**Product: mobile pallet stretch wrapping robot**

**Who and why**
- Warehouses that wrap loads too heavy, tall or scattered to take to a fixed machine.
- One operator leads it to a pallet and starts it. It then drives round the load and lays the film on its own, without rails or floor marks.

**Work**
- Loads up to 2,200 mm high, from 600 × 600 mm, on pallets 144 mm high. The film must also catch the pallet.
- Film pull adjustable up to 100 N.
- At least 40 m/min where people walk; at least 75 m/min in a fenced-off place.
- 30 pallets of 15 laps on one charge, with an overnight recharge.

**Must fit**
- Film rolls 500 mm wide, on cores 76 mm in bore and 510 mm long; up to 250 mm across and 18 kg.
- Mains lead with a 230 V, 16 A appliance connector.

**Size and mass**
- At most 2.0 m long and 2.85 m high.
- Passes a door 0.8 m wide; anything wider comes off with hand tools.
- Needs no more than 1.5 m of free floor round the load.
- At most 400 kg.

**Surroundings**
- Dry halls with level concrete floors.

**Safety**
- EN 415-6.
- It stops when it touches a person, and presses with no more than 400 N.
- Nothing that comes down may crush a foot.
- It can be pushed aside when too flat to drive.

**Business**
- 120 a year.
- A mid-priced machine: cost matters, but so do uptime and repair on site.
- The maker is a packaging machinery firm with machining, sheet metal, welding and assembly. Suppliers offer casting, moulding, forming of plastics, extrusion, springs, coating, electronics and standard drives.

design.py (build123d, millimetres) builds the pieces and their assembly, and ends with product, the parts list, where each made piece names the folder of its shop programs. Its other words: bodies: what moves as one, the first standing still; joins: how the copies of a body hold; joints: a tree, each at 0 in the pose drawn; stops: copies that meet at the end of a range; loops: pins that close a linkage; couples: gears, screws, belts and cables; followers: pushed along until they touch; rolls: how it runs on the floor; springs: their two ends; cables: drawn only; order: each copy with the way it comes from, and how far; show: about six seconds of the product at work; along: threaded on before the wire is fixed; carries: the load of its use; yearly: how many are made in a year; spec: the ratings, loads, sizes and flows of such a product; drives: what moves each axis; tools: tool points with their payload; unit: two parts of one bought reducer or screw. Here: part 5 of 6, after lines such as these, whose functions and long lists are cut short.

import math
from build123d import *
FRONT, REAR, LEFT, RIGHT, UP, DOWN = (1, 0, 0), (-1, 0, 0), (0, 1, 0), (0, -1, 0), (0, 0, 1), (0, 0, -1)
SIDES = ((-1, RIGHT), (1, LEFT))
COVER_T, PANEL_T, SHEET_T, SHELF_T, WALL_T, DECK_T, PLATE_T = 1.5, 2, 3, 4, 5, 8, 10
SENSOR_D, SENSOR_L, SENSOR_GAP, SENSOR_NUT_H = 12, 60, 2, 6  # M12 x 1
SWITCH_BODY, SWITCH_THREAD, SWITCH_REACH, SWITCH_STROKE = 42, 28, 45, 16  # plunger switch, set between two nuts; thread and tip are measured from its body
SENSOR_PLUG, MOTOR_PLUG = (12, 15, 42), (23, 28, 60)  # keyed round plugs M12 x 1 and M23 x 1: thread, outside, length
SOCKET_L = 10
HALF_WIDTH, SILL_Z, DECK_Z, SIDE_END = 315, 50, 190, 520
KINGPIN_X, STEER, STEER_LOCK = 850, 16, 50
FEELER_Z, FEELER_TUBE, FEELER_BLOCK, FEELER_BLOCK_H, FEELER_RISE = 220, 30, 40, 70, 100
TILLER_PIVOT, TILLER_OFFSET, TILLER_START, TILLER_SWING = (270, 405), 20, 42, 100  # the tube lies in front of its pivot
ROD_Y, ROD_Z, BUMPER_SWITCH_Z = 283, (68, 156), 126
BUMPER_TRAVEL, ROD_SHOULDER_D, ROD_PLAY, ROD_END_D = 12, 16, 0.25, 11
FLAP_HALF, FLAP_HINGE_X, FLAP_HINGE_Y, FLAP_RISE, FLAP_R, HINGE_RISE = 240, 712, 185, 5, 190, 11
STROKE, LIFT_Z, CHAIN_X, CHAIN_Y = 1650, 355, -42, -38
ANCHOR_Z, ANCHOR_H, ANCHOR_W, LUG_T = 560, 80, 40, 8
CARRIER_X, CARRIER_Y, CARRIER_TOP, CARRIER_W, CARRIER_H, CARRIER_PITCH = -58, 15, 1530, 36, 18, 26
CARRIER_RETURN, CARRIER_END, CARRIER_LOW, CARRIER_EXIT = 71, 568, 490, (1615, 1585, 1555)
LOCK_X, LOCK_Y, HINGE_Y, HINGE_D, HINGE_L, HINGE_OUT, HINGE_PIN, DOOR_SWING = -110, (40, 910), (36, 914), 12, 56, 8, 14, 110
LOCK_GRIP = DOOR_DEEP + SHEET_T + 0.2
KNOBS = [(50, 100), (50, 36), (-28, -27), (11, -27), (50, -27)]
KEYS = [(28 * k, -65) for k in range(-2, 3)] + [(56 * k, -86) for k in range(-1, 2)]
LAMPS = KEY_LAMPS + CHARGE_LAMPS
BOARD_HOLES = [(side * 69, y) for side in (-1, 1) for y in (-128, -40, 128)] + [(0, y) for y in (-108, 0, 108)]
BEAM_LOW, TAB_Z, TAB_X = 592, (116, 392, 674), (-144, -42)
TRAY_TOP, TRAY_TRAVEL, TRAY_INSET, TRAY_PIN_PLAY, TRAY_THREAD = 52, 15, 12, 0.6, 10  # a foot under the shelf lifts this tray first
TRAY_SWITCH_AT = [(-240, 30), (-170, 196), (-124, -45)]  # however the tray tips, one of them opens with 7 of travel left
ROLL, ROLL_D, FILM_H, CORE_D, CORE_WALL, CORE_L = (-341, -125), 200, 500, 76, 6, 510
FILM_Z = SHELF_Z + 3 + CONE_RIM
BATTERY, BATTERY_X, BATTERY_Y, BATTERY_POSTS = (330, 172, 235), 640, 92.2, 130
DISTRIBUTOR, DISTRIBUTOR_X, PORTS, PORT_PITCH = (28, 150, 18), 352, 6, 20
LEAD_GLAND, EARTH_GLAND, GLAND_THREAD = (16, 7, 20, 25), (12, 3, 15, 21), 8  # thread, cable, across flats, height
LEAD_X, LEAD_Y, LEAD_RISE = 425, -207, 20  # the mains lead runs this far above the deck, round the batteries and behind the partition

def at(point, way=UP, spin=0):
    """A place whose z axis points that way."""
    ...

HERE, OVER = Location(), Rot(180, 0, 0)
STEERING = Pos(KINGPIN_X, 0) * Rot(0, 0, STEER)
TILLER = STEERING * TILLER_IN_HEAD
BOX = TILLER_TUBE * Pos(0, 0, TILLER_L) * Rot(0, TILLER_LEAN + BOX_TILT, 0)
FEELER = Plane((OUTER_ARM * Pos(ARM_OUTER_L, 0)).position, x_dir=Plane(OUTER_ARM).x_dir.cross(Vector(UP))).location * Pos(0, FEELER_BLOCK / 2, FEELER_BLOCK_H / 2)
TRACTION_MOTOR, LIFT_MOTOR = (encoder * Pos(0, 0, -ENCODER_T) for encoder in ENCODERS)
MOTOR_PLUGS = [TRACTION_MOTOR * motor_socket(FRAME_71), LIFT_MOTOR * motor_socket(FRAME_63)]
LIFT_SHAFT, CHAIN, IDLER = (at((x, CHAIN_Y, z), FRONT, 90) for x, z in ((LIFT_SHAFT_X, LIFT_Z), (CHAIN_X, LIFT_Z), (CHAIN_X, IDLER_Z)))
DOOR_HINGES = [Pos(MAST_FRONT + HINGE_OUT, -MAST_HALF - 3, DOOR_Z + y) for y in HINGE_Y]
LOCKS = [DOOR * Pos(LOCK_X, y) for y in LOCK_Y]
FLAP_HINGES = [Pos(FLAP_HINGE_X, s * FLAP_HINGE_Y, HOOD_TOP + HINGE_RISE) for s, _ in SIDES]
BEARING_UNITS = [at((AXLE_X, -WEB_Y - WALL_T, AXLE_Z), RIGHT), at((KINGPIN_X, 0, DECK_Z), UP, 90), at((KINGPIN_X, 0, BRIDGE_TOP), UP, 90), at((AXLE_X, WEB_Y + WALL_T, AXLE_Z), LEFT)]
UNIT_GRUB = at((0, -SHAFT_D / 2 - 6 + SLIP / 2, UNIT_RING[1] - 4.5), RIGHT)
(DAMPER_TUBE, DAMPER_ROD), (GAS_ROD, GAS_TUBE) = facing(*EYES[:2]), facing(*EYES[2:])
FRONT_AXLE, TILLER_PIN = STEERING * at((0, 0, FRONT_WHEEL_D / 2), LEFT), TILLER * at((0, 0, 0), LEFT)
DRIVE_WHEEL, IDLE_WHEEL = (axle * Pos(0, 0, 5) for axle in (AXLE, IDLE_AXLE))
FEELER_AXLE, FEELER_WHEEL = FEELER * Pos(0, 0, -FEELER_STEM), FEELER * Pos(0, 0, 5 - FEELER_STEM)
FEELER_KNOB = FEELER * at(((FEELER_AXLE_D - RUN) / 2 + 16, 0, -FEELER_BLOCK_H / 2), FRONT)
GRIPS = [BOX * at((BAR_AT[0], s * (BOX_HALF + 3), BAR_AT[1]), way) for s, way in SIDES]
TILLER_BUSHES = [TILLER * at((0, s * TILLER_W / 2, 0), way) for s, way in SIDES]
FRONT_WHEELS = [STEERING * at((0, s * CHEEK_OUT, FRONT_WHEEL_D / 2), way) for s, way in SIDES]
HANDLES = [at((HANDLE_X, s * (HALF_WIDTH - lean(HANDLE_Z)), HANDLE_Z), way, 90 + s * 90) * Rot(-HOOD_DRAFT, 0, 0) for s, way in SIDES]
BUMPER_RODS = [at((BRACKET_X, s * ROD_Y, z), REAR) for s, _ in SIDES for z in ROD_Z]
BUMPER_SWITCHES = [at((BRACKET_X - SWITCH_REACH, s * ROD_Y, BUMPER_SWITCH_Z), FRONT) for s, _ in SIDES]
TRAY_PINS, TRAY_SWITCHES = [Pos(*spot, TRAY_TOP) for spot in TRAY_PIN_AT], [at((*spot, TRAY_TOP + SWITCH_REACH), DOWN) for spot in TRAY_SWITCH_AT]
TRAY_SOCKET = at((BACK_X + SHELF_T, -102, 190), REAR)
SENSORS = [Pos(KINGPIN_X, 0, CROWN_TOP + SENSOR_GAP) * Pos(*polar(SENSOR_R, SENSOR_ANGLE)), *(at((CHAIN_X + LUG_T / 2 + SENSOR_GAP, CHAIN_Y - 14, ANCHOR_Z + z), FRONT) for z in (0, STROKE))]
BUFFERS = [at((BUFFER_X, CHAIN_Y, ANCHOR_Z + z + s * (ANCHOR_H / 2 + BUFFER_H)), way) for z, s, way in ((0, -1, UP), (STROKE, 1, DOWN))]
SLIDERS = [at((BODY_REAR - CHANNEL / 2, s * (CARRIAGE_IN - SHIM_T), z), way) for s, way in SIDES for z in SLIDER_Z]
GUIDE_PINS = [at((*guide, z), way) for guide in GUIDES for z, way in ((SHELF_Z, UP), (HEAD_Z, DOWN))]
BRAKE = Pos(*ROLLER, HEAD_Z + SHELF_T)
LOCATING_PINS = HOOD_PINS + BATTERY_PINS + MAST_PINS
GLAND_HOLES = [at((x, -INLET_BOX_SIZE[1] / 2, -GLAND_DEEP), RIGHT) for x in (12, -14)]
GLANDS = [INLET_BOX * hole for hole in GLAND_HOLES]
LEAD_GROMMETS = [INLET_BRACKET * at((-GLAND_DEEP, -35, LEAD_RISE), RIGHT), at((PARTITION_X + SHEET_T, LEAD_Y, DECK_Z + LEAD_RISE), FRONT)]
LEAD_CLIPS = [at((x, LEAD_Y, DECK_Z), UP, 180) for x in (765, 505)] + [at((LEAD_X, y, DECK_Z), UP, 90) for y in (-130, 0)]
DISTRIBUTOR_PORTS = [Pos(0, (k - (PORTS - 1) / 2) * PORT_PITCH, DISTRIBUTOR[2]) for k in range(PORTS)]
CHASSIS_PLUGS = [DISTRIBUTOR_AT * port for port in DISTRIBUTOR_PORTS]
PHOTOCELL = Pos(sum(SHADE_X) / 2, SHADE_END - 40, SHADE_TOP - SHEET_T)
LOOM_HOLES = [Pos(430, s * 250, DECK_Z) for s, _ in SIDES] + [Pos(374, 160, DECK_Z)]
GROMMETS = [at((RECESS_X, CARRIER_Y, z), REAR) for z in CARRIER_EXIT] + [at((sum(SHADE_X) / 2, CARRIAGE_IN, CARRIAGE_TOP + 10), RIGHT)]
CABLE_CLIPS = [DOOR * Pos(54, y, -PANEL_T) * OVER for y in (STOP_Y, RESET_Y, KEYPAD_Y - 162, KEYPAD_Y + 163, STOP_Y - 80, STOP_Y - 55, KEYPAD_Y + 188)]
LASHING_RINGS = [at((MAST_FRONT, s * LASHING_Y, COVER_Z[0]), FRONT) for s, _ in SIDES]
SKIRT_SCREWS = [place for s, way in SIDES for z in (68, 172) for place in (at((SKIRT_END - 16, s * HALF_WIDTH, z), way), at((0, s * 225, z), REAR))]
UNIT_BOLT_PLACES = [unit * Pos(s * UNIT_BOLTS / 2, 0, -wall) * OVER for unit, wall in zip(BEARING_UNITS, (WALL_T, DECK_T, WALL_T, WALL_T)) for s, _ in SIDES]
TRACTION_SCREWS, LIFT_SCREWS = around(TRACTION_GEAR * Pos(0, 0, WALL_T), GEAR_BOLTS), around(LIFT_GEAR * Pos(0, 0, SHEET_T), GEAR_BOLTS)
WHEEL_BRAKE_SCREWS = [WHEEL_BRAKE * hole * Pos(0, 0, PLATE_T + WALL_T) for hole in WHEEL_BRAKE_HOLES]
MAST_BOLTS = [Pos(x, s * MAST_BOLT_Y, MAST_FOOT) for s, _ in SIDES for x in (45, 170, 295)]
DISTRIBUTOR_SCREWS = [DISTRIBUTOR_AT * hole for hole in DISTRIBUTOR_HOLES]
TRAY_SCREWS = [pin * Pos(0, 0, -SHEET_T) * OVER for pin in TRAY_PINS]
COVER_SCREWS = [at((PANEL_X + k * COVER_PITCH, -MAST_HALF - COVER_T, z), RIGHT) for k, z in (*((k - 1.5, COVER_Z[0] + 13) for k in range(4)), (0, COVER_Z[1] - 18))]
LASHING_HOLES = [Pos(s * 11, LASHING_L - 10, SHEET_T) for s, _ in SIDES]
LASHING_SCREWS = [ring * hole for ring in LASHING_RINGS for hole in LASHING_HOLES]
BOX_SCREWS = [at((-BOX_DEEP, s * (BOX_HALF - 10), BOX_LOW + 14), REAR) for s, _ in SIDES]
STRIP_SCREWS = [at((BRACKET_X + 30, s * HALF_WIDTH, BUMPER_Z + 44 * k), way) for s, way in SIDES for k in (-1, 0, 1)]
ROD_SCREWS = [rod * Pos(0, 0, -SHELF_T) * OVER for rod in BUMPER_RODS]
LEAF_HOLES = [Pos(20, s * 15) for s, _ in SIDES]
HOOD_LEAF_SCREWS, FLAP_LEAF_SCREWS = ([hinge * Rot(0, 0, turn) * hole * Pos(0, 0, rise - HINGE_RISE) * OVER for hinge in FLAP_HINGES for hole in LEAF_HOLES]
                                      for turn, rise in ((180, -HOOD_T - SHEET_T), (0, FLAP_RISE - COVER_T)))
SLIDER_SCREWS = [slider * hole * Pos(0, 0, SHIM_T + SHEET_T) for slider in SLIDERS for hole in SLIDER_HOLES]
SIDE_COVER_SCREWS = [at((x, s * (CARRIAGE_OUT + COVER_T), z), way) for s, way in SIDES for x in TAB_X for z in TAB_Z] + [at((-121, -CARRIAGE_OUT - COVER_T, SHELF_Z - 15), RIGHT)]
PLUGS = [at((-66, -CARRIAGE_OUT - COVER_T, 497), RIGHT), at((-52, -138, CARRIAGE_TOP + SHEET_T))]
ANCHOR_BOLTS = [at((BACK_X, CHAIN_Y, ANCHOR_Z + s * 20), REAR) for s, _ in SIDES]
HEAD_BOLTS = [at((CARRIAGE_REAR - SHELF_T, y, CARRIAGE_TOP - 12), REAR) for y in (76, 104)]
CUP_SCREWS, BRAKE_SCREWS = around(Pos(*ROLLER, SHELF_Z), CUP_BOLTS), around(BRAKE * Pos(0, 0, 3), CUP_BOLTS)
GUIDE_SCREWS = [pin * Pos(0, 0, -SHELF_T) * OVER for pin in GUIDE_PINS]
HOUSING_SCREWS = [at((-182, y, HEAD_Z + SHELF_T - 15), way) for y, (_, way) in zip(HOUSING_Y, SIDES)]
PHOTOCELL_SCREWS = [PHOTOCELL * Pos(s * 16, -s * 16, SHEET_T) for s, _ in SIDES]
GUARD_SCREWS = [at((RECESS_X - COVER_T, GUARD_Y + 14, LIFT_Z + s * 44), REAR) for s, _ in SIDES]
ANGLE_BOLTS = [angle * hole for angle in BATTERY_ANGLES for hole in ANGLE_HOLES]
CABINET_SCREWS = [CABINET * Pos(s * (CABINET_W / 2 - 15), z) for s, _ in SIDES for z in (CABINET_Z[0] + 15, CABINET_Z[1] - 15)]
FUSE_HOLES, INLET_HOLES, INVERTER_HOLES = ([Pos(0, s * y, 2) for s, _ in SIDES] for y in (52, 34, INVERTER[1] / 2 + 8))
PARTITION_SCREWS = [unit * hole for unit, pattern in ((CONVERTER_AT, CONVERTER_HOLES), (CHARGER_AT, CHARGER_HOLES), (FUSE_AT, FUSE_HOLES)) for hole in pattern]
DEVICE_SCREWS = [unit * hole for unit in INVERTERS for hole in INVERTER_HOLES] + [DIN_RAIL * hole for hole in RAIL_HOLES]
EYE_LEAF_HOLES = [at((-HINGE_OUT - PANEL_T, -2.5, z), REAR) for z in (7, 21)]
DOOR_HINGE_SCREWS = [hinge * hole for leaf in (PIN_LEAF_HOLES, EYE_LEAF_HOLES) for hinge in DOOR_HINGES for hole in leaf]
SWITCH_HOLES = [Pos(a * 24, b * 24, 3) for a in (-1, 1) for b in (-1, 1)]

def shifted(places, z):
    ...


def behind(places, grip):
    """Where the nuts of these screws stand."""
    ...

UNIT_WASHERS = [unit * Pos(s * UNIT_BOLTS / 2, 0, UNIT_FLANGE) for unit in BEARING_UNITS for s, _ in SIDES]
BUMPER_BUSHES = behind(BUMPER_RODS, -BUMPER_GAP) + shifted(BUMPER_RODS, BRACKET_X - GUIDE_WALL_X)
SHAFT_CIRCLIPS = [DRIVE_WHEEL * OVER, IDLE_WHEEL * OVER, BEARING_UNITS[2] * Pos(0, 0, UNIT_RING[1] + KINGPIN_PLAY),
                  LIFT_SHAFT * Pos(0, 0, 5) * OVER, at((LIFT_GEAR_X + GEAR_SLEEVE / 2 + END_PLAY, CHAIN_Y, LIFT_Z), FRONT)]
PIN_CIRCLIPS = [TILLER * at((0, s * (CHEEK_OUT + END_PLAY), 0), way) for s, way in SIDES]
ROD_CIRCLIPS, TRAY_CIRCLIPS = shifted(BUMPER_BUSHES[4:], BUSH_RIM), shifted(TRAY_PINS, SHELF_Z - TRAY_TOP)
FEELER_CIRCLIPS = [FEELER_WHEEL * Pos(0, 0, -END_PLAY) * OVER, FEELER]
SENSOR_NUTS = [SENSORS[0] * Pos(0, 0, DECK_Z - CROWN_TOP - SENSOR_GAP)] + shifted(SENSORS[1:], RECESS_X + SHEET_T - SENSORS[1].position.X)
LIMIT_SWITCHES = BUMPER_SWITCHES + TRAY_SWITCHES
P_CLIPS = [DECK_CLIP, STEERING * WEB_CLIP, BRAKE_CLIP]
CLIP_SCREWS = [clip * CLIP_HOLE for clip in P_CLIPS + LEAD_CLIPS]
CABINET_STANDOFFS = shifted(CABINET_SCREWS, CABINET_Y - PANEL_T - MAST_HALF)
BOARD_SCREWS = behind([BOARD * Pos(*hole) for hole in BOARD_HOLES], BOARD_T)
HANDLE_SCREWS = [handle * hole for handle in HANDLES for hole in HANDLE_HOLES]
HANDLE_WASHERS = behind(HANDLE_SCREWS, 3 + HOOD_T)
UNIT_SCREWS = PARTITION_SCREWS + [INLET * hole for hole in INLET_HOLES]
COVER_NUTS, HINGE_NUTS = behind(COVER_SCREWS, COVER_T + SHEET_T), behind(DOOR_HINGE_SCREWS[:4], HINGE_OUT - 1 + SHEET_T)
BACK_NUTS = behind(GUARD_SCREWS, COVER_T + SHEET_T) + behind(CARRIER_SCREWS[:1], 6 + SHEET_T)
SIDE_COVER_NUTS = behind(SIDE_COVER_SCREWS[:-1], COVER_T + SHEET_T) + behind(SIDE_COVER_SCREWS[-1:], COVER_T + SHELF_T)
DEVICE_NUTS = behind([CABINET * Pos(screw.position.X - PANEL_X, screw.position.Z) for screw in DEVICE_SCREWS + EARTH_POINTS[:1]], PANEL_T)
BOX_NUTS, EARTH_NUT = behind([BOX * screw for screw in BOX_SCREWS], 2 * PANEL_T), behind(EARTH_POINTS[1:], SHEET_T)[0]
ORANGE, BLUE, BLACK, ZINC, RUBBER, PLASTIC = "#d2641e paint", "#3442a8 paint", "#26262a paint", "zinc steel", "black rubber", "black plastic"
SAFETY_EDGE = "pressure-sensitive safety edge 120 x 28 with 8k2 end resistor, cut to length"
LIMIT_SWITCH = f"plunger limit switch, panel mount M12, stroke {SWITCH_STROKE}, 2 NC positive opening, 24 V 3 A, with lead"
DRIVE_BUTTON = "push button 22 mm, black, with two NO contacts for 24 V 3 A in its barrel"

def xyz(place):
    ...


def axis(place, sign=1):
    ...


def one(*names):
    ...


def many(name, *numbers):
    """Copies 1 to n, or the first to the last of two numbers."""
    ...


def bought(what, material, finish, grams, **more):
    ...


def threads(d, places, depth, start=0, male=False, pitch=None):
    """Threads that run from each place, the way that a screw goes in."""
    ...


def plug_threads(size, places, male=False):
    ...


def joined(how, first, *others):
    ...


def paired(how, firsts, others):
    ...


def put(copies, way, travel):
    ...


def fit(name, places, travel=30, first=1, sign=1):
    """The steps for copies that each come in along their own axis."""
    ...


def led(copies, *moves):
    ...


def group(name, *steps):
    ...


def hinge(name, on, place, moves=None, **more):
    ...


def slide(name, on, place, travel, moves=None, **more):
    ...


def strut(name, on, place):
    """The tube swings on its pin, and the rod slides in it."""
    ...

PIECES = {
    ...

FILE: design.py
    "Cable clip": bought("self-adhesive cable clip for 8 mm", "PA6", "white plastic", 1.5),
    "P clip": bought("moulded one-screw cable clip for 5 mm", "PA6", PLASTIC, 0.7),
    "Lashing ring": bought("folding lashing ring with spring, 48 wide, 150 daN, for 2 x M6", "steel", BLACK, 80),
    "Edge guard": bought("edge guard for 3 mm sheet, cut to length", "rubber", RUBBER, 20),
    "Earth washer": bought("serrated lock washer DIN 6798 A 4.3", "spring steel", ZINC, 0.1),

    "Earth lug": bought("ring cable lug M4 for 2.5 mm2", "copper", "tin", 1),
    "Bumper rubber": bought(SAFETY_EDGE, "foam", "#2c2d30 plastic", 1670),
    "Edge contact": bought(SAFETY_EDGE, "TPE", PLASTIC, 292),
    "Grip": bought("handle grip 22 x 105", "rubber", RUBBER, 38),
    "Handle": bought("recessed handle 178 x 80", "ABS", "#d4d6d4 plastic", 62),
    **dict.fromkeys(("Right flap trim", "Left flap trim"), bought("edge trim for 1.5 mm sheet, cut to length", "rubber", RUBBER, 33)),
    "Hood leaf": bought("torque hinge 56 x 50, 2.5 N m, tapped M5", "zinc", BLACK, 70, threads=threads(5, [Rot(0, 0, 180) * hole * Pos(0, 0, 7 - HINGE_RISE) for hole in LEAF_HOLES], 7)),
    "Flap leaf": bought("torque hinge 56 x 50, 2.5 N m, tapped M5", "zinc", BLACK, 55, threads=threads(5, shifted(LEAF_HOLES, 7 + FLAP_RISE - HINGE_RISE), 7)),
    "Pin leaf": bought("cabinet hinge 12 x 56 with stop, for M4", "zinc", BLACK, 42),
    "Eye leaf": bought("cabinet hinge 12 x 56 with stop, for M4", "zinc", BLACK, 23, threads=threads(4, EYE_LEAF_HOLES, 5, PANEL_T)),
    "Lock barrel": bought("cam lock 19 x 18", "zinc", "chrome", 26, threads=threads(19, [HERE], 17, male=True, pitch=1)),
    "Lock plug": bought("cam lock 19 x 18", "zinc", "chrome", 14, threads=threads(4, behind([HERE], LOCK_GRIP + 2), 8)),
    "Lock nut": bought("panel nut M19 x 1", "steel", ZINC, 4, threads=threads(19, [OVER], 4, pitch=1)),
    "Lock cam": bought("lock cam 35", "steel", ZINC, 11),
    "Cam screw": bought("flange head screw M4x6", "steel", ZINC, 2, threads=threads(4, [HERE], 6, male=True)),
    "Film roll": bought("stretch film 500 mm wide on a 76 mm core, 510 long", "LDPE", "#eeeef2 plastic", 12500, prop=True),

    **dict.fromkeys(("Drive button", "Release button"), bought(DRIVE_BUTTON, "PA6", PLASTIC, 18, threads=threads(22, [HERE], 16, male=True, pitch=1))),
    **dict.fromkeys(("Drive button cap", "Release button cap"), bought(DRIVE_BUTTON, "PA6", PLASTIC, 3)),
    "Button nut": bought("panel nut M22 x 1", "brass", "nickel", 5, threads=threads(22, [OVER], 3, pitch=1)),
    "Reset button": bought("push button head 22 mm, white", "zinc", "chrome", 30, threads=threads(22, [HERE], 20, male=True, pitch=1.5)),
    "Reset button cap": bought("push button head 22 mm, white", "PA6", "white plastic", 3),
    "Stop button": bought("emergency stop head 22 mm, mushroom 60, latching", "PA6", "#e0c81e plastic", 36, threads=threads(22, [HERE], 20, male=True, pitch=1.5)),
    "Stop mushroom": bought("emergency stop head 22 mm, mushroom 60, latching", "PA6", "#c8403c plastic", 30),
    "Contact block": bought("contact block 2 NC + 1 NO, 30 x 40, 24 V 3 A, on its collar nut", "PA6", "dark grey plastic", 45, threads=threads(22, [HERE], 19, PANEL_T, pitch=1.5)),
    "Main switch": bought("rotary main switch 0-1, 2-pole, 80 A", "PA6", "dark grey plastic", 280, threads=threads(4, SWITCH_HOLES, 14, 3 + PANEL_T)),
    "Switch plate": bought("front plate 68 x 68 for the main switch", "ABS", "#d8dadc plastic", 14),
    "Switch knob": bought("grip knob 56 for the main switch", "PA6", PLASTIC, 32),
    "Potentiometer": bought("PCB potentiometer 9 mm, 10k linear", "PA6", "grey plastic", 4),
    "Dial knob": bought("control knob 25 x 16 for a 6 mm shaft", "ABS", PLASTIC, 6),
    "Key": bought("tactile switch 12 x 12 with square cap", "PA6", "#ecc4a4 plastic", 2.5),
    "Lamp": bought("LED 3 mm, red, 2 V 10 mA, on a spacer", "epoxy", "#5a2a24 plastic", 0.2),
    "Display": bought("seven-segment LED display 13 mm, on a socket", "epoxy", "#7a2430 plastic", 4),
    "Board terminal": bought("coded pin header, 14 poles, pcb 5.08 mm, 300 V, 10 A", "PA6", "green plastic", 6),
    "Board plug": bought("coded terminal plug, 14 poles, 5.08 mm, 300 V, 10 A", "PA6", "green plastic", 24),
    "Motor plug": bought("keyed power plug M23, 8 poles with earth, 630 V 20 A", "zinc", "nickel", 110, threads=plug_threads(MOTOR_PLUG, [HERE])),
    "Chassis plug": bought("keyed plug M12, 30 V 2 A", "PA6", PLASTIC, 14, threads=plug_threads(SENSOR_PLUG, [HERE])),
    "Distributor": bought(f"passive distributor with {PORTS} sockets M12, 30 V 2 A", "PA6", PLASTIC, 120, threads=plug_threads(SENSOR_PLUG, DISTRIBUTOR_PORTS, male=True)),
    "Tray socket": bought("keyed panel socket M12, 4 poles, 30 V 2 A", "brass", "nickel", 15, threads=threads(SENSOR_PLUG[0], [OVER], SHELF_T + SOCKET_L, male=True, pitch=1)),
    "Tray plug": bought("keyed elbow plug M12, 4 poles, 30 V 2 A", "PA6", "grey plastic", 16, threads=plug_threads(SENSOR_PLUG, [HERE])),
    "Steering sensor": bought("analogue inductive sensor M12 x 1, 0 to 10 V, 24 V", "brass", "nickel", 35, threads=threads(SENSOR_D, [OVER], SENSOR_L, male=True, pitch=1)),
    "Sensor": bought("inductive sensor M12 x 1, range 4 mm, 24 V", "brass", "nickel", 35, threads=threads(SENSOR_D, [OVER], SENSOR_L, male=True, pitch=1)),
    **dict.fromkeys(("Bumper switch", "Tray switch"), bought(LIMIT_SWITCH, "zinc", "grey paint", 80, threads=threads(SENSOR_D, [OVER], SWITCH_THREAD, male=True, pitch=1))),
    "Switch plunger": bought(LIMIT_SWITCH, "steel", "bright steel", 8),
    "Buzzer": bought("panel buzzer 22 mm, 24 V, 85 dB", "PA6", PLASTIC, 25, threads=threads(22, [HERE], 20, male=True, pitch=1.5)),
    "Buzzer nut": bought("panel nut M22 x 1.5", "PA6", PLASTIC, 2, threads=threads(22, [OVER], 6, pitch=1.5)),
    "Pack socket": bought("keyed panel socket 22 mm, 3 poles, 24 V 10 A", "PA6", PLASTIC, 30, threads=threads(22, [HERE], 20, male=True, pitch=1.5)),
    "Pack cap": bought("latching cap with link for the 22 mm panel socket, 24 V 10 A", "PA6", "#e0c81e plastic", 4),
    "Pack nut": bought("panel nut M22 x 1.5", "PA6", PLASTIC, 2, threads=threads(22, [OVER], 6, pitch=1.5)),
    "Photocell": bought("diffuse photocell 50 x 50, range 1 m, 24 V", "ABS", PLASTIC, 55, threads=threads(4, [PHOTOCELL.inverse() * screw for screw in PHOTOCELL_SCREWS], 18, SHEET_T)),
    "Battery": bought("gel traction battery 12 V 105 Ah", "lead", "grey plastic", 34000),
    "Minus boot": bought("battery terminal with black boot", "rubber", RUBBER, 35),
    "Plus boot": bought("battery terminal with red boot", "rubber", "#c0281e plastic", 35),
    "Converter": bought("sine converter 24 V DC to 220 V AC, 1500 W, with fan", "aluminium", "aluminium", 3600),
    "Charger": bought("gel battery charger 220 V to 24 V 15 A, with travel interlock", "aluminium", "dark grey paint", 1700),
    "Fuse": bought("fuse block 32 V with minus bar, three ways: 80 A, 20 A and 7.5 A", "PA6", PLASTIC, 140),
    "Mains inlet": bought("CEE appliance inlet 16 A 230 V", "PA6", "blue plastic", 110),
    "Inlet box": bought("insulated back box for the appliance inlet, with entries M16 and M12", "PA6", "light grey plastic", 85,
                        threads=threads(5, INLET_HOLES, 12, 2) + [thread for hole, gland in zip(GLAND_HOLES, (LEAD_GLAND, EARTH_GLAND)) for thread in threads(gland[0], [hole], 12, pitch=1.5)]),
    "Inverter": bought("frequency inverter 0.4 kW, 220 V single-phase in, three-phase out, with safe torque off", "ABS", "light grey plastic", 900),
    "Device rail": bought("top hat rail 35 x 7.5, cut to length", "steel", ZINC, 80),
    "Breaker": bought("circuit breaker with residual current trip, 2-pole, 230 V 10 A", "PA6", "light grey plastic", 220),
    "Contactor": bought("contactor 9 A with mirror contact, coil 24 V", "PA6", "dark grey plastic", 350),
    "Safety relay": bought("programmable safety relay 24 V with speed and direction monitor for two encoders, 24 inputs for PNP signals, one for 8k2, 12 outputs of 2 A, 4 signal outputs, manual reset", "PA6", "#e0c81e plastic", 480),
    "Terminal row": bought("two-tier terminal block with coded plugs for a 35 mm rail, 30 poles and earth, 300 V 24 A", "PA6", "grey plastic", 160),
}
PIECES["Deck"]["threads"] = threads(8, [Pos(BATTERY_X, 0, DECK_Z)], DECK_T) + threads(SENSOR_D, SENSOR_NUTS[:1], DECK_T, pitch=1)
PIECES["Mast back"]["threads"] = threads(SENSOR_D, SENSOR_NUTS[1:], SHEET_T, pitch=1)
PIECES["Carriage back"]["threads"] = threads(SENSOR_PLUG[0], [TRAY_SOCKET * OVER], SHELF_T, pitch=1)

TRAY_PLUNGERS = ["rear tray plunger", "left tray plunger", "front tray plunger"]

BODIES = {
    "frame": one("Deck"),
    "drive axle": one("Drive axle", "Drive wheel", "Drive tread", "Traction worm wheel", "Pilot bush", "Bearing unit ring", "Set screw", "Shaft circlip") + many("Long key", 2),
    "traction rotor": one("Traction rotor"),
    "idle wheel": one("Idle axle", "Idle wheel", "Idle tread", "Wheel brake disc") + ["Bearing unit ring-4", "Set screw-4", "Shaft circlip-2"] + many("Long key", 4, 5),
    "steering": one("Steering crown", "Steering web", "Kingpin", "Front axle", "Tiller pin", "Arm flange", "Inner feeler arm", "Outer feeler arm", "Feeler block", "Feeler knob") + many("Steering cheek", 2)
    + many("Cross pin", 3) + many("Front circlip", 2) + many("Pin circlip", 2) + many("Arm bolt", 3) + many("Bearing unit ring", 2, 3) + many("Set screw", 2, 3) + many("Damper pin", 2, 3) + many("Strut circlip", 2, 3)
    + ["Spring pin-2", "Shaft circlip-3", "P clip-2", "Clip screw-2"],
    **{name.lower(): one(name) for name in ("Damper tube", "Damper rod", "Gas spring tube", "Gas spring rod")},
    "right front wheel": ["Front wheel-1", "Front tread-1"],
    "left front wheel": ["Front wheel-2", "Front tread-2"],
    "tiller": one("Tiller tube", "Button box", "Button cover", "Handle bar", "Tiller grommet", "Gas spring pin", "Release button", "Release button cap") + ["Strut circlip-4"] + many("Button nut", 3)
    + [copy for name in ("Tiller foot", "Pivot boss", "Tiller bush", "Box screw", "Box nut", "Grip", "Drive button", "Drive button cap") for copy in many(name, 2)],
    "feeler axle": one("Feeler axle") + many("Feeler circlip", 2),
    "feeler wheel": one("Feeler wheel", "Feeler tyre"),
    "bumper": one("Bumper strip", "Bumper rubber", "Edge contact", "Right bumper bracket", "Left bumper bracket") + many("Strip screw", 6) + many("Strip nut", 6) + many("Bumper rod", 4)
    + many("Rod screw", 4) + many("Rod circlip", 4),
    "right plunger": ["Switch plunger-1"],
    "left plunger": ["Switch plunger-2"],
    "carriage": one("Carriage back", "Right carriage cheek", "Left carriage cheek", "Head beam", "Shelf", "Shelf doubler", "Photocell shade", "Chain anchor", "Carrier post", "Chain lug", "Carrier end",
                    "Carrier bolt", "Right side cover", "Left side cover", "Photocell", "Head plate", "Brake housing", "Brake magnet", "Spindle", "Spindle bolt", "Spindle washer", "Roll collar", "Collar knob",
                    "Bearing cup", "Floating cup", "Tray socket", "Tray plug") + many("Tray switch", 3) + many("Cable clip", 8, 9)
    + [copy for name in ("Anchor bolt", "Hole plug", "Photocell screw", "Head bolt", "Housing screw", "Roller bearing") for copy in many(name, 2)]
    + [copy for name in ("Slider", "Slider shim", "Guide pin", "Guide bearing ring", "Guide screw") for copy in many(name, 4)]
    + ["Grommet-4"] + many("Switch nut", 5, 10) + many("Slider screw", 8) + many("Cup screw", 8) + many("Side cover screw", len(SIDE_COVER_SCREWS)) + many("Side cover nut", len(SIDE_COVER_NUTS)),
    "trip tray": one("Trip tray") + [copy for name in ("Tray pin", "Tray screw", "Tray circlip") for copy in many(name, 4)],
    **{name: [f"Switch plunger-{k}"] for k, name in enumerate(TRAY_PLUNGERS, 3)},
    "lift shaft": one("Lift shaft", "Sprocket", "Sprocket key", "Lift worm wheel") + ["Long key-3"] + many("Shaft circlip", 4, 5),
    "lift rotor": one("Lift rotor"),
    "idler": one("Idler"),
    "film roll": one("Film roll") + many("Roll cone", 2),
    "brake roller": one("Roller tube", "Roller rubber", "Lower journal", "Upper journal", "Brake armature", "Brake sleeve", "Brake shim", "Brake key", "Brake circlip") + many("Roller bearing ring", 2),
    "first guide roller": ["Guide roller-1"] + many("Guide bearing", 2),
    "second guide roller": ["Guide roller-2"] + many("Guide bearing", 3, 4),
    "door": one("Door", "Reset button", "Reset button cap", "Stop button", "Stop mushroom", "Main switch", "Switch plate", "Switch knob", "Keypad face", "Control board", "Display")
    + [copy for name in ("Eye leaf", "Lock barrel", "Lock nut", "Contact block", "Board terminal", "Board plug") for copy in many(name, 2)] + many("Eye leaf screw", 4) + many("Switch screw", 4) + many("Cable clip", len(CABLE_CLIPS))
    + many("Board standoff", len(BOARD_HOLES)) + many("Board screw", len(BOARD_HOLES)) + many("Potentiometer", len(KNOBS)) + many("Dial knob", len(KNOBS)) + many("Key", len(KEYS)) + many("Lamp", len(LAMPS)),
    "lower lock": ["Lock plug-1", "Lock cam-1", "Cam screw-1"],
    "upper lock": ["Lock plug-2", "Lock cam-2", "Cam screw-2"],
    "flap": one("Flap", "Right flap trim", "Left flap trim") + many("Flap leaf", 2) + many("Flap leaf screw", 4),
}
BOARD_PARTS = many("Potentiometer", len(KNOBS)) + many("Key", len(KEYS)) + many("Lamp", len(LAMPS)) + one("Display")
RAIL_PARTS = one("Breaker", "Contactor", "Safety relay", "Terminal row")

# Welds are MAG fillets, stitched on the mast and ground flush where a flange bears; the hood's rail and feet are bonded with methacrylate
JOINS = [
    *joined("weld", "Deck-1", *one("Rear wall", "Right side", "Left side", "Gearbox wall", "Steering bridge", "Partition", "Inlet bracket", "Spring pin"),
            *many("Web", 2), *many("Guide wall", 2), *many("Locating pin", len(LOCATING_PINS)), *many("Stop post", 2), *many("Mast nut", len(MAST_BOLTS))),
    *joined("weld", "Rear wall-1", "Gearbox wall-1", *many("Web", 2)),
    *joined("weld", "Brake seat-1", "Deck-1", "Web-2"),
    *joined("weld", "Web-1", "Right side-1", "Guide wall-1", "Damper lug-1"),
    *paired("weld", one("Damper lug", "Steering crown", "Steering cheek"), many("Damper pin", 3)),
    *joined("weld", "Web-2", "Left side-1", "Guide wall-2"),
    *joined("weld", "Steering crown-1", "Kingpin-1", "Spring pin-2", *many("Steering cheek", 2)),
    *[join for cheek in many("Steering cheek", 2) for join in joined("weld", cheek, "Steering web-1", *many("Cross pin", 3))],
    *paired("weld", one("Arm flange", "Inner feeler arm", "Outer feeler arm"), one("Inner feeler arm", "Outer feeler arm", "Feeler block")),
    *joined("weld", "Button box-1", "Tiller tube-1", "Handle bar-1"),
    *joined("weld", "Tiller tube-1", *many("Tiller foot", 2)),
    *paired("weld", many("Tiller foot", 2), many("Pivot boss", 2)),
    *joined("weld", "Tiller foot-1", "Gas spring pin-1"),
    *joined("weld", "Mast back-1", "Right mast wall-1", "Left mast wall-1", "Tension lug-1", *many("Lift stop", 2), *many("Mast rail", 2), *many("Bulkhead", 2)),
    *joined("weld", "Right mast wall-1", "Left mast wall-1", "Mast foot-1", "Cap cheek-1", "Mast apron-1", "Hood lug-1"),
    *joined("weld", "Left mast wall-1", "Mast foot-1", "Cap cheek-2"),
    *joined("weld", "Mast cap-1", *many("Cap cheek", 2), *many("Mast rail", 2)),
    *joined("weld", "Carriage back-1", *one("Right carriage cheek", "Left carriage cheek", "Head beam", "Shelf", "Carrier post")),
    *joined("weld", "Chain lug-1", "Chain anchor-1"),
    *joined("weld", "Shelf-1", "Shelf doubler-1", "Right carriage cheek-1", "Left carriage cheek-1"),
    *joined("weld", "Left carriage cheek-1", "Photocell shade-1"),
    *joined("weld", "Roller tube-1", "Lower journal-1", "Upper journal-1"),
    *joined("press", "Right mast wall-1", *many("Cover nut", len(COVER_NUTS)), *many("Hinge nut", 4)),
    *paired("press", [wall for wall in one("Right mast wall", "Left mast wall") for _ in LASHING_HOLES], many("Lashing nut", 4)),
    *joined("press", "Mast back-1", *many("Back nut", 3)),
    *joined("press", "Cabinet plate-1", *many("Device nut", len(DEVICE_NUTS))),
    *joined("press", "Inlet bracket-1", "Earth nut-1"),
    *joined("press", "Button box-1", *many("Box nut", 2)),
    *paired("press", ["Right carriage cheek-1"] * 6 + ["Left carriage cheek-1"] * 6 + ["Shelf-1"], many("Side cover nut", len(SIDE_COVER_NUTS))),
    *paired("press", many("Pivot boss", 2), many("Tiller bush", 2)),
    *paired("press", [wall for wall in ("Right side-1", "Left side-1", "Guide wall-1", "Guide wall-2") for _ in ROD_Z], many("Bumper bush", 8)),
    *joined("press", "Handle bar-1", *many("Grip", 2)),
    *joined("press", "Tiller tube-1", "Tiller grommet-1"),
    *joined("press", "Traction worm wheel-1", "Pilot bush-1"),
    *joined("press", "Bearing cup-1", "Roller bearing-2"),
    *paired("press", many("Board terminal", 2), many("Board plug", 2)),
    *paired("press", one("Lower journal", "Upper journal"), many("Roller bearing ring", 2)),
    *paired("press", [roller for roller in many("Guide roller", 2) for _ in SIDES], many("Guide bearing", 4)),
    *paired("press", many("Guide pin", 4), many("Guide bearing ring", 4)),
    *joined("press", "Door-1", *many("Board standoff", len(BOARD_HOLES))),
    *joined("press", "Left mast wall-1", *many("Cabinet standoff", 4)),
    *paired("press", many("Potentiometer", len(KNOBS)), many("Dial knob", len(KNOBS))),
    *joined("press", "Main switch-1", "Switch knob-1"),
    *[join for boots in ("Minus boot", "Plus boot") for join in paired("press", many("Battery", 2), many(boots, 2))],
    *joined("glue", "Hood-1", "Hinge rail-1", *many("Hood foot", 3)),
    *joined("glue", "Flap-1", "Right flap trim-1", "Left flap trim-1"),
    *paired("glue", ["Door-1"] * len(CABLE_CLIPS) + one("Head beam", "Shelf"), many("Cable clip", len(CABLE_CLIPS) + 2)),
    *paired("glue", many("Stop post", 2), many("Stop rubber", 2)),
    *joined("snap", "Device rail-1", *RAIL_PARTS),
    *joined("snap", "Feeler axle-1", *many("Feeler circlip", 2)),
    *joined("snap", "Tiller pin-1", *many("Pin circlip", 2)),
    *joined("snap", "Right side cover-1", *many("Hole plug", 2)),
    *joined("snap", "Pack socket-1", "Pack cap-1"),
    *joined("solder", "Control board-1", *BOARD_PARTS, *many("Board terminal", 2)),
    *paired("glue", one("Door", "Roller tube", "Bumper strip"), one("Keypad face", "Roller rubber", "Bumper rubber")),
    *joined("rests", "Deck-1", *many("Hood foot", 3), *many("Battery", 2)),  # the batteries stand between pins and angles, and the clamp bar presses them down
]

JOINTS = [
    hinge("traction", "frame", DRIVE_WHEEL, "drive axle"),
    hinge("traction rotor", "frame", TRACTION_MOTOR),
    hinge("idle wheel", "frame", IDLE_WHEEL * OVER),
    hinge("steering", "frame", STEERING * Pos(0, 0, DECK_Z), range=[-STEER_LOCK - STEER, STEER_LOCK - STEER], holds_by="load"),  # the spring presses the feeler against the pallet
    *strut("damper", "frame", DAMPER_TUBE),
    hinge("right front wheel", "steering", FRONT_WHEELS[0] * OVER),
    hinge("left front wheel", "steering", FRONT_WHEELS[1]),
    hinge("tiller", "steering", TILLER_PIN, range=[0, TILLER_SWING]),  # the gas spring raises it when it is let go
    *strut("gas spring", "tiller", GAS_TUBE),
    slide("feeler height", "steering", FEELER, FEELER_RISE, "feeler axle", holds_by=["Feeler knob-1", "Feeler axle-1"]),
    hinge("feeler wheel", "feeler axle", FEELER_WHEEL),
    slide("bumper", "frame", BUMPER_RODS[0], BUMPER_TRAVEL),
    slide("right plunger", "frame", BUMPER_SWITCHES[0] * OVER, SWITCH_STROKE),
    slide("left plunger", "frame", BUMPER_SWITCHES[1] * OVER, SWITCH_STROKE),
    slide("lift", "frame", Pos(CHAIN_X, 0, ANCHOR_Z), STROKE, "carriage"),
    slide("trip tray", "carriage", Pos(*TRAY_SWITCH_AT[0], TRAY_TOP), TRAY_TRAVEL, holds_by="load"),  # it hangs by its weight until something under it lifts it
    *[slide(name, "carriage", switch * OVER, SWITCH_STROKE) for name, switch in zip(TRAY_PLUNGERS, TRAY_SWITCHES)],
    hinge("lift shaft", "frame", CHAIN),
    hinge("lift rotor", "frame", LIFT_MOTOR),
    hinge("idler", "frame", IDLER),
    hinge("film roll", "carriage", Pos(*ROLL, FILM_Z)),
    hinge("brake roller", "carriage", BRAKE),
    hinge("first guide roller", "carriage", GUIDE_PINS[0]),
    hinge("second guide roller", "carriage", GUIDE_PINS[2]),
    hinge("lower lock", "door", LOCKS[0] * OVER, range=[0, 90], holds_by=["Lock plug-1", "Lock barrel-1"]),
    hinge("upper lock", "door", LOCKS[1], range=[0, 90], holds_by=["Lock plug-2", "Lock barrel-2"]),
    hinge("door", "frame", DOOR_HINGES[0], range=[0, DOOR_SWING], after={"lower lock": 90, "upper lock": 90}, holds_by="hand"),
    hinge("flap", "frame", FLAP_HINGES[0] * at((0, 0, 0), RIGHT), range=[0, 180], after={"tiller": TILLER_SWING, "steering": -STEER}, holds_by=["Flap leaf-1", "Hood leaf-1"]),  # one hand holds the tiller down and straight
]

SIDEWAYS, OTHER_WAY = axis(FRONT_AXLE), axis(FRONT_AXLE, -1)
ORDER = [
    # Chassis
    {"put": ["Deck-1"]},
    put(many("Locating pin", len(LOCATING_PINS)), UP, 20), put(many("Stop post", 2) + many("Mast nut", len(MAST_BOLTS)) + ["Spring pin-1"], DOWN, 20), put("Rear wall-1", DOWN, 20),
    put(many("Web", 2) + ["Gearbox wall-1"], DOWN, 150), put("Brake seat-1", DOWN, 150), put(many("Guide wall", 2), DOWN, 150), put(one("Right side", "Left side"), DOWN, 150),
    group("damper mount", {"put": ["Damper lug-1"]}, put("Damper pin-1", UP, 20)), put("@damper mount", DOWN, 150), put(one("Steering bridge", "Partition", "Inlet bracket"), UP, 30),
    put("Earth nut-1", FRONT, 10), put(many("Deck grommet", len(LOOM_HOLES)) + ["P clip-1"] + many("Lead clip", len(LEAD_CLIPS)), UP, 20), *fit("Lead grommet", LEAD_GROMMETS, 15),
    put(["Clip screw-1"] + many("Clip screw", 4, len(CLIP_SCREWS)), UP, 30), put("P clip-3", RIGHT, 20), put("Clip screw-3", RIGHT, 20), put(many("Stop rubber", 2), DOWN, 60),
    # Steering
    group("steering head", {"put": ["Steering crown-1"]}, put(["Kingpin-1", "Spring pin-2", "Damper pin-2"], UP, 20), put(many("Steering cheek", 2), DOWN, 20), put(many("Cross pin", 3), SIDEWAYS, 80),
          put("Steering web-1", Plane(STEERING).x_dir, 20), put("Damper pin-3", OTHER_WAY, 20), *fit("P clip", P_CLIPS[1:2], 100, 2), *fit("Clip screw", CLIP_SCREWS[1:2], 100, 2)),
    led(["Bearing unit-2", "Bearing unit ring-2"], (0, 0, 30), (-100, 0, 0)), put(["Bearing unit-3", "Bearing unit ring-3"], UP, 30),
    put(many("Unit bolt", 3, 4), DOWN, 150), led(many("Unit bolt", 5, 6), (0, 0, -42), (-80, 0, 0)),
    *[step for name in ("Unit washer", "Unit nut") for step in (led(many(name, 3, 4), (0, 0, 20), (-80, 0, 0)), put(many(name, 5, 6), UP, 30))],
    put("@steering head", DOWN, 450), put("Shaft circlip-3", UP, 10), *fit("Set screw", [unit * UNIT_GRUB for unit in BEARING_UNITS[1:3]], 10, 2),
    put("Front axle-1", SIDEWAYS, 180), put(["Front wheel-1", "Front tread-1"], OTHER_WAY, 60), put(["Front wheel-2", "Front tread-2"], SIDEWAYS, 60), *fit("Front circlip", FRONT_WHEELS, 10),
    led(one("Damper tube", "Damper rod"), (0, 0, 15), (0, 45, 0), (-100, 0, 0), (0, 0, -200)), put(many("Strut circlip", 2), UP, 10),
    put("Steering spring-1", DOWN, 60), put("Steering sensor-1", UP, 60), put("Sensor nut-1", UP, 20),
    # Carriage
    group("roller", {"put": ["Roller tube-1"]}, put("Lower journal-1", DOWN, 20), put("Upper journal-1", UP, 20), put("Roller rubber-1", UP, 620),
          put(["Roller bearing-1", "Roller bearing ring-1"], DOWN, 20)),
    *[group(f"guide {k}", {"put": [f"Guide roller-{k}"]}, *[step for n, way in ((2 * k - 1, DOWN), (2 * k, UP)) for step in
                                                            (put([f"Guide bearing-{n}", f"Guide bearing ring-{n}"], way, 20), put(f"Guide pin-{n}", way, 20))]) for k in (1, 2)],
    group("cup", {"put": ["Bearing cup-1"]}, put(["Roller bearing-2", "Roller bearing ring-2"], UP, 20)),
    *[group(f"switch {k}", {"put": [body, f"Switch plunger-{k}"]}, put(f"Switch nut-{2 * k - 1}", axis(place), 45))
      for k, (body, place) in enumerate(zip(many("Bumper switch", 2) + many("Tray switch", 3), LIMIT_SWITCHES), 1)],
    group("tray", {"put": ["Trip tray-1"]}, put(many("Tray pin", 4), UP, 20), *fit("Tray screw", TRAY_SCREWS, 15)),
    group("carriage frame", {"put": ["Carriage back-1"]}, put("Carrier post-1", FRONT, 20), put("Head beam-1", REAR, 20),
          put("Right carriage cheek-1", RIGHT, 20), put("Left carriage cheek-1", LEFT, 20), put("Shelf-1", DOWN, 20),
          *[led([f"Side cover nut-{k}"], Vector(axis(nut)) * 8, (sum(TAB_X) / 2 - nut.position.X, 0, 0), Vector(axis(nut)) * -40) for k, nut in enumerate(SIDE_COVER_NUTS[:-1], 1)],
          led([f"Side cover nut-{len(SIDE_COVER_NUTS)}"], (0, 8, 0), (0, 0, -30)),
          put("Shelf doubler-1", DOWN, 20), put("Photocell shade-1", UP, 20),
          put([f"@switch {k}" for k in (3, 4, 5)], UP, 50), put([f"Switch nut-{2 * k}" for k in (3, 4, 5)], DOWN, 40), put("Cable clip-9", UP, 20),
          put("Floating cup-1", DOWN, 30), *fit("Cup screw", CUP_SCREWS), put(["@roller", "@guide 1", "@guide 2"], UP, 40), put("@cup", UP, 90), put("Head plate-1", UP, 70),
          *fit("Head bolt", HEAD_BOLTS, 15), *fit("Guide screw", GUIDE_SCREWS), put("Brake sleeve-1", UP, 60), put("Brake shim-1", UP, 30), put("Brake key-1", FRONT, 10),
          put(one("Brake magnet", "Brake armature"), UP, 60),
          *fit("Cup screw", BRAKE_SCREWS, first=5), put("Brake circlip-1", UP, 10), put("Brake housing-1", UP, 100), *fit("Housing screw", HOUSING_SCREWS),
          put("Spindle-1", UP, 20), put("Spindle bolt-1", DOWN, 30), put("Grommet-4", RIGHT, 15), put("Photocell-1", LEFT, 80), *fit("Photocell screw", PHOTOCELL_SCREWS),
          put("@tray", DOWN, 50), put(many("Tray circlip", 4), UP, 10), put("Tray socket-1", FRONT, 20), put("Tray plug-1", REAR, 20),
          *fit("Slider shim", SLIDERS, 40, sign=-1), *fit("Slider", SLIDERS, 40, sign=-1), *fit("Slider screw", SLIDER_SCREWS, 50)),
    # Mast and lift: while the mast lies on the bench, the carriage slides on from its foot
    group("mast", {"put": ["Mast back-1"]}, *fit("Back nut", BACK_NUTS, 10), put(many("Bulkhead", 2) + ["Tension lug-1"], FRONT, 30), put(many("Lift stop", 2), REAR, 80),
          group("right wall", {"put": ["Right mast wall-1"]}, *fit("Cover nut", COVER_NUTS, 10), *fit("Hinge nut", HINGE_NUTS, 10), put(many("Lashing nut", 2), REAR, 10)),
          group("left wall", {"put": ["Left mast wall-1"]}, *fit("Cabinet standoff", CABINET_STANDOFFS, 15, sign=-1), put(many("Lashing nut", 3, 4), REAR, 10)),
          put("Mast rail-1", RIGHT, 30), put("Mast rail-2", LEFT, 30),
          put("@right wall", RIGHT, 130), put("@left wall", LEFT, 130), put("Mast foot-1", DOWN, 150), put("Mast cap-1", UP, 20), put(many("Cap cheek", 2), UP, 50),
          put("Mast apron-1", RIGHT, 20), put("Hood lug-1", FRONT, 20), put(many("Edge guard", 2), UP, 20), *fit("Lashing ring", LASHING_RINGS), *fit("Lashing screw", LASHING_SCREWS),
          put("Buzzer-1", REAR, 80), led(["Buzzer nut-1"], (50, 0, 0), (0, 0, -60), (60, 0, 0), (0, -200, 0)),
          put("Pack socket-1", FRONT, 30), led(["Pack nut-1"], (-30, 0, 0), (0, -250, 0)), put("Pack cap-1", FRONT, 15),
          *fit("Sensor", SENSORS[1:], 120, sign=-1), *[led([f"Sensor nut-{k}"], (60, 0, 0), way) for k, way in ((2, (0, 0, -520)), (3, (0, -120, 0)))],
          group("lift unit", {"put": one("Lift gearbox", "Lift worm wheel", "Lift motor", "Lift rotor", "Lift brake", "Lift encoder")}, put("Gearbox spacer-2", REAR, 20), *fit("Motor plug", MOTOR_PLUGS[1:], 20, 2)),
          put("@lift unit", FRONT, 350), *fit("Gearbox screw", LIFT_SCREWS, 40, 5),
          group("sprocket shaft", {"put": ["Lift shaft-1"]}, put(["Long key-3", "Sprocket key-1"], UP, 10), put("Sprocket-1", REAR, 40), put("Shaft circlip-4", REAR, 10)),
          put("@sprocket shaft", REAR, 200), put("Shaft circlip-5", FRONT, 10),
          put("Tension block-1", FRONT, 40), put("Idler spacer-1", REAR, 80), put(one("Idler", "Idler ring"), REAR, 70), put("Idler bolt-1", REAR, 100),
          led(["Tension bolt-1"], (0, 0, 52), (100, 0, 0), (0, 0, -120), (0, -150, 0)), *fit("Buffer", BUFFERS, 25), *fit("Buffer nut", BUFFERS, 20, sign=-1),
          group("lug", {"put": ["Chain lug-1"]}, put("Chain anchor-1", REAR, 20)), put("@lug", REAR, 60), {"put": ["Chain-1"], "in_place": "threaded"},
          put("Sprocket guard-1", REAR, 80), *fit("Guard screw", GUARD_SCREWS, 80), *fit("Grommet", GROMMETS[:-1], 80),
          put(one("Cable carrier", "Carrier end"), REAR, 80), put("Carrier screw-1", REAR, 80),
          group("cabinet", {"put": ["Cabinet plate-1"]}, *fit("Device nut", DEVICE_NUTS, 10), put(many("Inverter", 2) + ["Device rail-1"], RIGHT, 20), *fit("Device screw", DEVICE_SCREWS, 15),
                *[put(device, RIGHT, 20) for device in RAIL_PARTS + one("Earth washer", "Earth lug", "Earth screw")]),
          put("@cabinet", RIGHT, 260), *fit("Cabinet screw", CABINET_SCREWS),
          led(["@carriage frame"], (0, 0, -620), (-150, 0, 0)), *fit("Anchor bolt", ANCHOR_BOLTS, 115), put("Carrier bolt-1", REAR, 85), put("Cable clip-8", UP, 20),
          put("Right side cover-1", RIGHT, 50), put("Left side cover-1", LEFT, 50), *fit("Side cover screw", SIDE_COVER_SCREWS), *fit("Hole plug", PLUGS, 15)),
    put("@mast", UP, 200), led(many("Mast bolt", 3), (0, 0, 45), (0, -100, 0)), put(many("Mast bolt", 4, 6), UP, 45),
    # Traction: the unit goes in through the mast's service opening, and comes out the same way
    group("traction unit", {"put": one("Traction gearbox", "Traction worm wheel", "Traction motor", "Traction rotor", "Traction brake", "Traction encoder")},
          put("Pilot bush-1", LEFT, 30), put("Gearbox spacer-1", LEFT, 20), *fit("Motor plug", MOTOR_PLUGS[:1], 20)),  # the hollow shaft's far end stands on the press's anvil, which spares the bearings
    led(["@traction unit"], (0, -3, 0), (0, 0, 20), (52, 0, 0), (0, 0, 210), (163, 0, 0), (0, 0, 160), (100, 0, 0)), *fit("Gearbox screw", TRACTION_SCREWS, 40),
    group("axle", {"put": ["Drive axle-1"]}, put("Long key-2", FRONT, 10)), put("@axle", RIGHT, 260),
    *fit("Unit bolt", UNIT_BOLT_PLACES[:2], 45), put(["Bearing unit-1", "Bearing unit ring-1"], RIGHT, 110),
    *fit("Unit washer", UNIT_WASHERS[:2]), *fit("Unit nut", UNIT_WASHERS[:2]), *fit("Set screw", [BEARING_UNITS[0] * UNIT_GRUB], 10),
    led(many("Unit bolt", 7, 8), (0, -55, 0), (0, 0, -120)), put(one("Wheel brake", "Wheel brake disc"), DOWN, 160), *fit("Wheel brake screw", WHEEL_BRAKE_SCREWS),
    group("braked axle", {"put": ["Idle axle-1"]}, put("Long key-5", FRONT, 10)), put("@braked axle", LEFT, 180), put(["Bearing unit-4", "Bearing unit ring-4"], LEFT, 110),
    *fit("Unit washer", UNIT_WASHERS[6:], first=7), *fit("Unit nut", UNIT_WASHERS[6:], first=7), *fit("Set screw", [BEARING_UNITS[3] * UNIT_GRUB], 10, 4),

    put(["Long key-1", "Long key-4"], FRONT, 10), put(one("Drive wheel", "Drive tread"), RIGHT, 80), put(one("Idle wheel", "Idle tread"), LEFT, 80), *fit("Shaft circlip", SHAFT_CIRCLIPS[:2], 10),
    # Power units
    put("Distributor-1", UP, 30), *fit("Distributor screw", DISTRIBUTOR_SCREWS), put(one("Converter", "Charger", "Fuse"), UP, 230), put("Mains inlet-1", FRONT, 40),
    *[led([f"Earth {part}-2"], (-60, 0, 0), (0, 0, 230)) for part in ("washer", "lug", "screw")],
    group("back box", {"put": ["Inlet box-1"]}, put(one("Lead gland", "Earth gland"), DOWN, 15)), put("@back box", REAR, 50),
    *fit("Unit screw", UNIT_SCREWS, 110), *fit("Partition nut", PARTITION_SCREWS, 15, sign=-1), *fit("Chassis plug", CHASSIS_PLUGS, 20),
    # Bumper
    *fit("Bumper bush", BUMPER_BUSHES, 15), put(["@switch 1", "@switch 2"], REAR, 35), put(["Switch nut-2", "Switch nut-4"], FRONT, 30),
    group("bumper loop", {"put": ["Bumper strip-1"]}, {"put": one("Bumper rubber", "Edge contact"), "along": "Bumper strip-1"}, put("Right bumper bracket-1", RIGHT, 60), put("Left bumper bracket-1", LEFT, 60),
          *fit("Bumper rod", BUMPER_RODS), *fit("Rod screw", ROD_SCREWS, 20), *fit("Strip screw", STRIP_SCREWS), *fit("Strip nut", STRIP_SCREWS, 12, sign=-1), *fit("Bumper spring", BUMPER_RODS, 285)),
    put("@bumper loop", FRONT, 285), *fit("Rod circlip", ROD_CIRCLIPS, 10),
    # Batteries and covers
    put(many("Battery", 2), UP, 260), put(many("Battery angle", 2), UP, 50), *fit("Angle bolt", ANGLE_BOLTS), put("Clamp rod-1", UP, 280), put("Clamp nut-2", DOWN, 20), put("Battery clamp-1", UP, 40), put("Clamp nut-1", UP, 30),
    put(many("Minus boot", 2) + many("Plus boot", 2), UP, 30),
    put("Skirt-1", RIGHT, 130), put("Skirt-2", LEFT, 130), *fit("Skirt screw", SKIRT_SCREWS),
    put("Mast cover-1", RIGHT, 20), *fit("Cover washer", COVER_SCREWS), *fit("Cover screw", COVER_SCREWS),
    # Door
    group("board", {"put": ["Control board-1"]}, put(BOARD_PARTS, RIGHT, 20), put(many("Board terminal", 2), LEFT, 20)),
    group("fitted door", {"put": ["Door-1"]}, put(many("Board standoff", len(BOARD_HOLES)), RIGHT, 15), put("Keypad face-1", RIGHT, 20), put(many("Cable clip", len(CABLE_CLIPS)), LEFT, 20),
          *[put([f"Eye leaf-{k}", f"Pin leaf-{k}"], FRONT, 20) for k in (1, 2)], *fit("Eye leaf screw", DOOR_HINGE_SCREWS[4:], 15),
          put("@board", LEFT, 40), *fit("Board screw", BOARD_SCREWS, 15), put(many("Board plug", 2), LEFT, 20), put(many("Dial knob", len(KNOBS)), RIGHT, 20),
          put(one("Reset button", "Reset button cap"), RIGHT, 30), put(one("Stop button", "Stop mushroom"), RIGHT, 30), put(many("Contact block", 2), LEFT, 30),
          put("Main switch-1", LEFT, 30), put("Switch plate-1", RIGHT, 30), put(many("Switch screw", 4), RIGHT, 30), put("Switch knob-1", RIGHT, 30),
          *[put([f"Lock barrel-{k}", f"Lock plug-{k}"], RIGHT, 30) for k in (1, 2)], *[put(many(name, 2), LEFT, 30) for name in ("Lock nut", "Lock cam", "Cam screw")]),
    led(["@fitted door"], (15, 0, 0), (0, -120, 0)), *fit("Pin leaf screw", DOOR_HINGE_SCREWS[:4]),
    # Hood: with the tiller folded down, it lifts straight off its pins and past the controls
    group("hood", {"put": ["Hood-1"]}, *fit("Handle", HANDLES, 40), *fit("Handle screw", HANDLE_SCREWS, 20), *fit("Handle washer", HANDLE_WASHERS, 60), *fit("Handle nut", HANDLE_WASHERS, 60),
          put("Hinge rail-1", DOWN, 520), put(many("Hood foot", 3), DOWN, 50),
          group("hinged flap", {"put": ["Flap-1"]}, put("Right flap trim-1", RIGHT, 20), put("Left flap trim-1", LEFT, 20),
                *[put([f"Hood leaf-{k}", f"Flap leaf-{k}"], UP, 20) for k in (1, 2)], *fit("Flap leaf screw", FLAP_LEAF_SCREWS, 15)),
          put("@hinged flap", UP, 300), *fit("Hood leaf screw", HOOD_LEAF_SCREWS, 15)),
    led(["@hood"], (0, 0, 400), (400, 0, 0)), put("Hood washer-1", UP, 20), put("Hood screw-1", UP, 20),
    # Tiller and feeler
    group("tiller arm", {"put": ["Button box-1"]}, *fit("Box nut", BOX_NUTS, 10), put("Tiller tube-1", axis(TILLER, -1), 20), put("Handle bar-1", SIDEWAYS, 220),
          put(many("Tiller foot", 2), axis(TILLER, -1), 90), put("Gas spring pin-1", OTHER_WAY, 20), *fit("Pivot boss", TILLER_BUSHES, 15),
          put("Tiller grommet-1", axis(TILLER, -1), 120), *fit("Grip", GRIPS, 115), *fit("Tiller bush", TILLER_BUSHES, 15),
          put(one("Release button", "Release button cap"), SIDEWAYS, 45), led(["Button nut-3"], Vector(OTHER_WAY) * 40, Plane(BOX).x_dir * -60),
          group("button lid", {"put": ["Button cover-1"]}, *[put([f"Drive button-{k}", f"Drive button cap-{k}"], axis(BOX), 45) for k in (1, 2)],
                led(many("Button nut", 2), Vector(axis(BOX)) * -40, Plane(BOX).x_dir * 70)),
          put("@button lid", axis(BOX * BOX_SCREWS[0]), 80), *fit("Box screw", [BOX * screw for screw in BOX_SCREWS])),
    put("@tiller arm", axis(TILLER), 120), put("Tiller pin-1", SIDEWAYS, 90), *fit("Pin circlip", PIN_CIRCLIPS, 10),
    put(one("Gas spring tube", "Gas spring rod"), OTHER_WAY, 30), put(many("Strut circlip", 3, 4), OTHER_WAY, 10),
    group("feeler", {"put": ["Arm flange-1"]}, put("Inner feeler arm-1", SIDEWAYS, 20), put("Outer feeler arm-1", SIDEWAYS, 20), put("Feeler block-1", SIDEWAYS, 20),
          put("Feeler axle-1", DOWN, 90), put(one("Feeler wheel", "Feeler tyre"), DOWN, 100), *fit("Feeler circlip", FEELER_CIRCLIPS, 10), *fit("Feeler knob", [FEELER_KNOB])),
    put("@feeler", SIDEWAYS, 30), put(many("Arm bolt", 3), SIDEWAYS, 20),
    # Film
    put("Spindle washer-1", UP, 620), put("Roll cone-1", UP, 620), put("Film roll-1", UP, 620), put("Roll cone-2", UP, 140), put("Roll collar-1", UP, 90), put("Collar knob-1", RIGHT, 20),
]


def cable(d, finish, *runs, slack=(0.6,)):
    """A cable along straight runs with rounded corners. Each run is a body and its corners; between two bodies the cable hangs in a slack bow."""
    corners = [(body, Vector(corner)) for body, *points in runs for corner in points]
    through, bows = [], iter(slack)
    for k, ((body, start), (next_body, end)) in enumerate(zip(corners, corners[1:])):
        way, setback = (end - start).normalized(), min(4 * d, 0.45 * (end - start).length)
        bow = Vector() if body == next_body else way.cross(Vector(LEFT)) * next(bows)
        for owner, point, heading in ((body, start + way * setback * (k > 0), way + bow), (next_body, end - way * setback * (k < len(corners) - 2), way - bow)):
            through.append([owner, [round(v, 1) for v in point], [round(v, 3) for v in heading.normalized()]])
    return {"d": d, "finish": finish, "through": through}


def riser(lane, low, high, x=262):
    """In through the mast's service opening, and up through the bulkhead."""
    return (330, lane, low), (x, lane, low), (x, lane, high)


def in_frame(place, *points):
    return [(place * Pos(*point)).position for point in points]


def clipped(k, end):
    """Along the door's inside, through this clip, and out to the loop across the hinge."""
    return *in_frame(CABLE_CLIPS[k], (-25, 0, 60), (-25, 0, 8), (38, 0, 8)), end


def to_port(k, z):
    """Down into a plug on the distributor."""
    x, y, face = xyz(CHASSIS_PLUGS[k])
    return (x, y, z), (x, y, face + SENSOR_PLUG[2])


def from_motor(k):
    return in_frame(MOTOR_PLUGS[k], (0, 0, MOTOR_PLUG[2]), (0, 0, MOTOR_PLUG[2] + 50))


def down_the_carrier(x, exit_z, lane):
    low = CARRIER_LOW - (CARRIER_RETURN - CARRIER_Y) / 2
    return ("frame", (lane, 85, 1027), (lane, 85, 1090), (lane + 25, CARRIER_Y, 1150), (lane + 25, CARRIER_Y, exit_z), (x, CARRIER_Y, exit_z), (x, CARRIER_Y, CARRIER_LOW + STROKE / 2 + 30)), \
           ("carriage", (x, CARRIER_Y, low + 60), (x, CARRIER_Y, low), (x, CARRIER_RETURN, low))


RED, GREY, EARTH = "#c0281e plastic", "light grey plastic", "#9ab820 plastic"
# Supply rails
#   24 V DC, 80 A fuse: two gel batteries in series, fuse, 80 A main switch, converter, 16 mm2. With all losses the two motors draw 41 A at rated load, and 69 A at peak on a low battery.
#   24 V DC, 20 A fuse: the charger's 15 A to the batteries, 2.5 mm2. The mains earth goes to the charger and to its own screw on the chassis.
#   220 V AC, 10 A breaker: converter, breaker, contactor, two inverters, 1.5 mm2. Traction motor 1.9 A (2.9 A peak), lift motor 1.1 A (1.7 A peak). The inverters brake by DC injection.
#   24 V DC, 7.5 A fuse, behind the main switch: control board 0.2 A, film brake 0.5 A, traction brake 1.1 A, wheel brake 1.7 A, lift brake 0.9 A, contactor coil and safety relay 0.5 A,
#   encoders, sensors and buzzer 0.2 A. This supply runs through the pack socket's cap; with the cap off, a fused 24 V pack feeds it instead, apart from the batteries.
#   5 V, 0.2 A: from the board's regulator to its controller, lamps and display.
# The board sets each inverter's speed, asks the safety relay for a direction by switching 24 V to its input, and pulses the film brake. It reads the lift's two sensors, the tiller's buttons,
# the charger's interlock, and three signal outputs of the relay: SAFE, TRAY and BUMPER.
# It counts laps from the steering sensor: the angle swings by 7 degrees or more at each corner of any load, four times a lap.
# The safety relay reads on two channels each the stop button, the bumper switches, the three tray switches in series, the release button, and the two encoders;
# also the safety edge by its end resistor, the second contact of BACK, the board's four requests, the three brakes' switches and the contactor's mirror contact.
# Its outputs are the contactor, and for each drive apart the torque-off, the two direction commands and the brakes, which have an output each and close in 50 ms.
#   Stop button: the contactor drops, both torques go off and all brakes close. Any other trip does the same, but leaves the contactor in for the move that frees a person.
#   Tray lifted: traction stays off and braked. The lift gets torque and an open brake only while UP is asked for, never DOWN, and loses both if its encoder counts 1 mm downward.
#   Bumper or edge pressed: the lift stays off and braked. Traction runs only backward and while BACK is held, and is cut if its encoder counts 5 mm forward or 10 m/min.
#   Release button held at a standstill: both torques stay off and the two travel brakes open, so that the robot can be pushed. No start is given unless each brake has reported closed.
# The lift's brake stops the carriage 4.4 mm after a tray switch opens, within the 7 that the tray has left.
# The relay trips above the wrapping speed, 45 m/min as delivered: from that the two braked wheels stop the robot in 170 mm at most on a floor of friction 0.6, within the bumper's give.
# The full 86 m/min take 560 mm: they need a fenced-off place, and the relay's locked setting for it.
CABLES = [
    cable(8, RUBBER, ("frame", (770, -75.2, 438), (770, 75.2, 438))),  # battery link
    cable(8, RED, ("frame", (510, BATTERY_Y, 451), (510, BATTERY_Y, 495), (437, 50, 495), (437, 50, 394))),  # battery to fuse
    cable(8, RED, ("frame", (437, 50, 306), (437, 50, 265), (385, 50, 265), (385, 50, 540), (330, -45, 580), (232, -45, 580), (232, -45, 760)),
          ("door", *clipped(4, (236, -60, 1050))[::-1], (128, -68, 1050), (128, -68, 940)), slack=(1,)),  # fuse to main switch
    cable(8, RED, ("frame", (415, -62, 410), (415, -62, 560), (245, -62, 560), (245, -62, 760)),
          ("door", *clipped(5, (236, -60, 1075))[::-1], (120, -85, 1075), (136, -95, 1000), (136, -95, 941)), slack=(1,)),  # main switch to converter
    cable(8, RUBBER, ("frame", (510, -BATTERY_Y, 451), (510, -BATTERY_Y, 495), (415, -BATTERY_Y, 495), (415, -BATTERY_Y, 410))),  # battery to converter
    cable(4, RED, ("frame", (440, 120, 415), (440, 120, 445), (425, 62, 445), (425, 62, 394))),  # charger to fuse
    cable(4, RUBBER, ("frame", (440, 135, 415), (440, 135, 520), (510, -50, 520), (510, -50, 438), (510, -75.2, 438))),  # charger to battery
    cable(7, RUBBER, ("frame", *in_frame(GLANDS[0], (0, 0, -30), (0, 0, 218)), *[(x, y, DECK_Z + LEAD_RISE) for x, y in ((832, LEAD_Y), (LEAD_X, LEAD_Y), (LEAD_X, 30))],
                      (LEAD_X, 70, 240), (LEAD_X, 100, 240))),  # mains inlet to charger, with earth
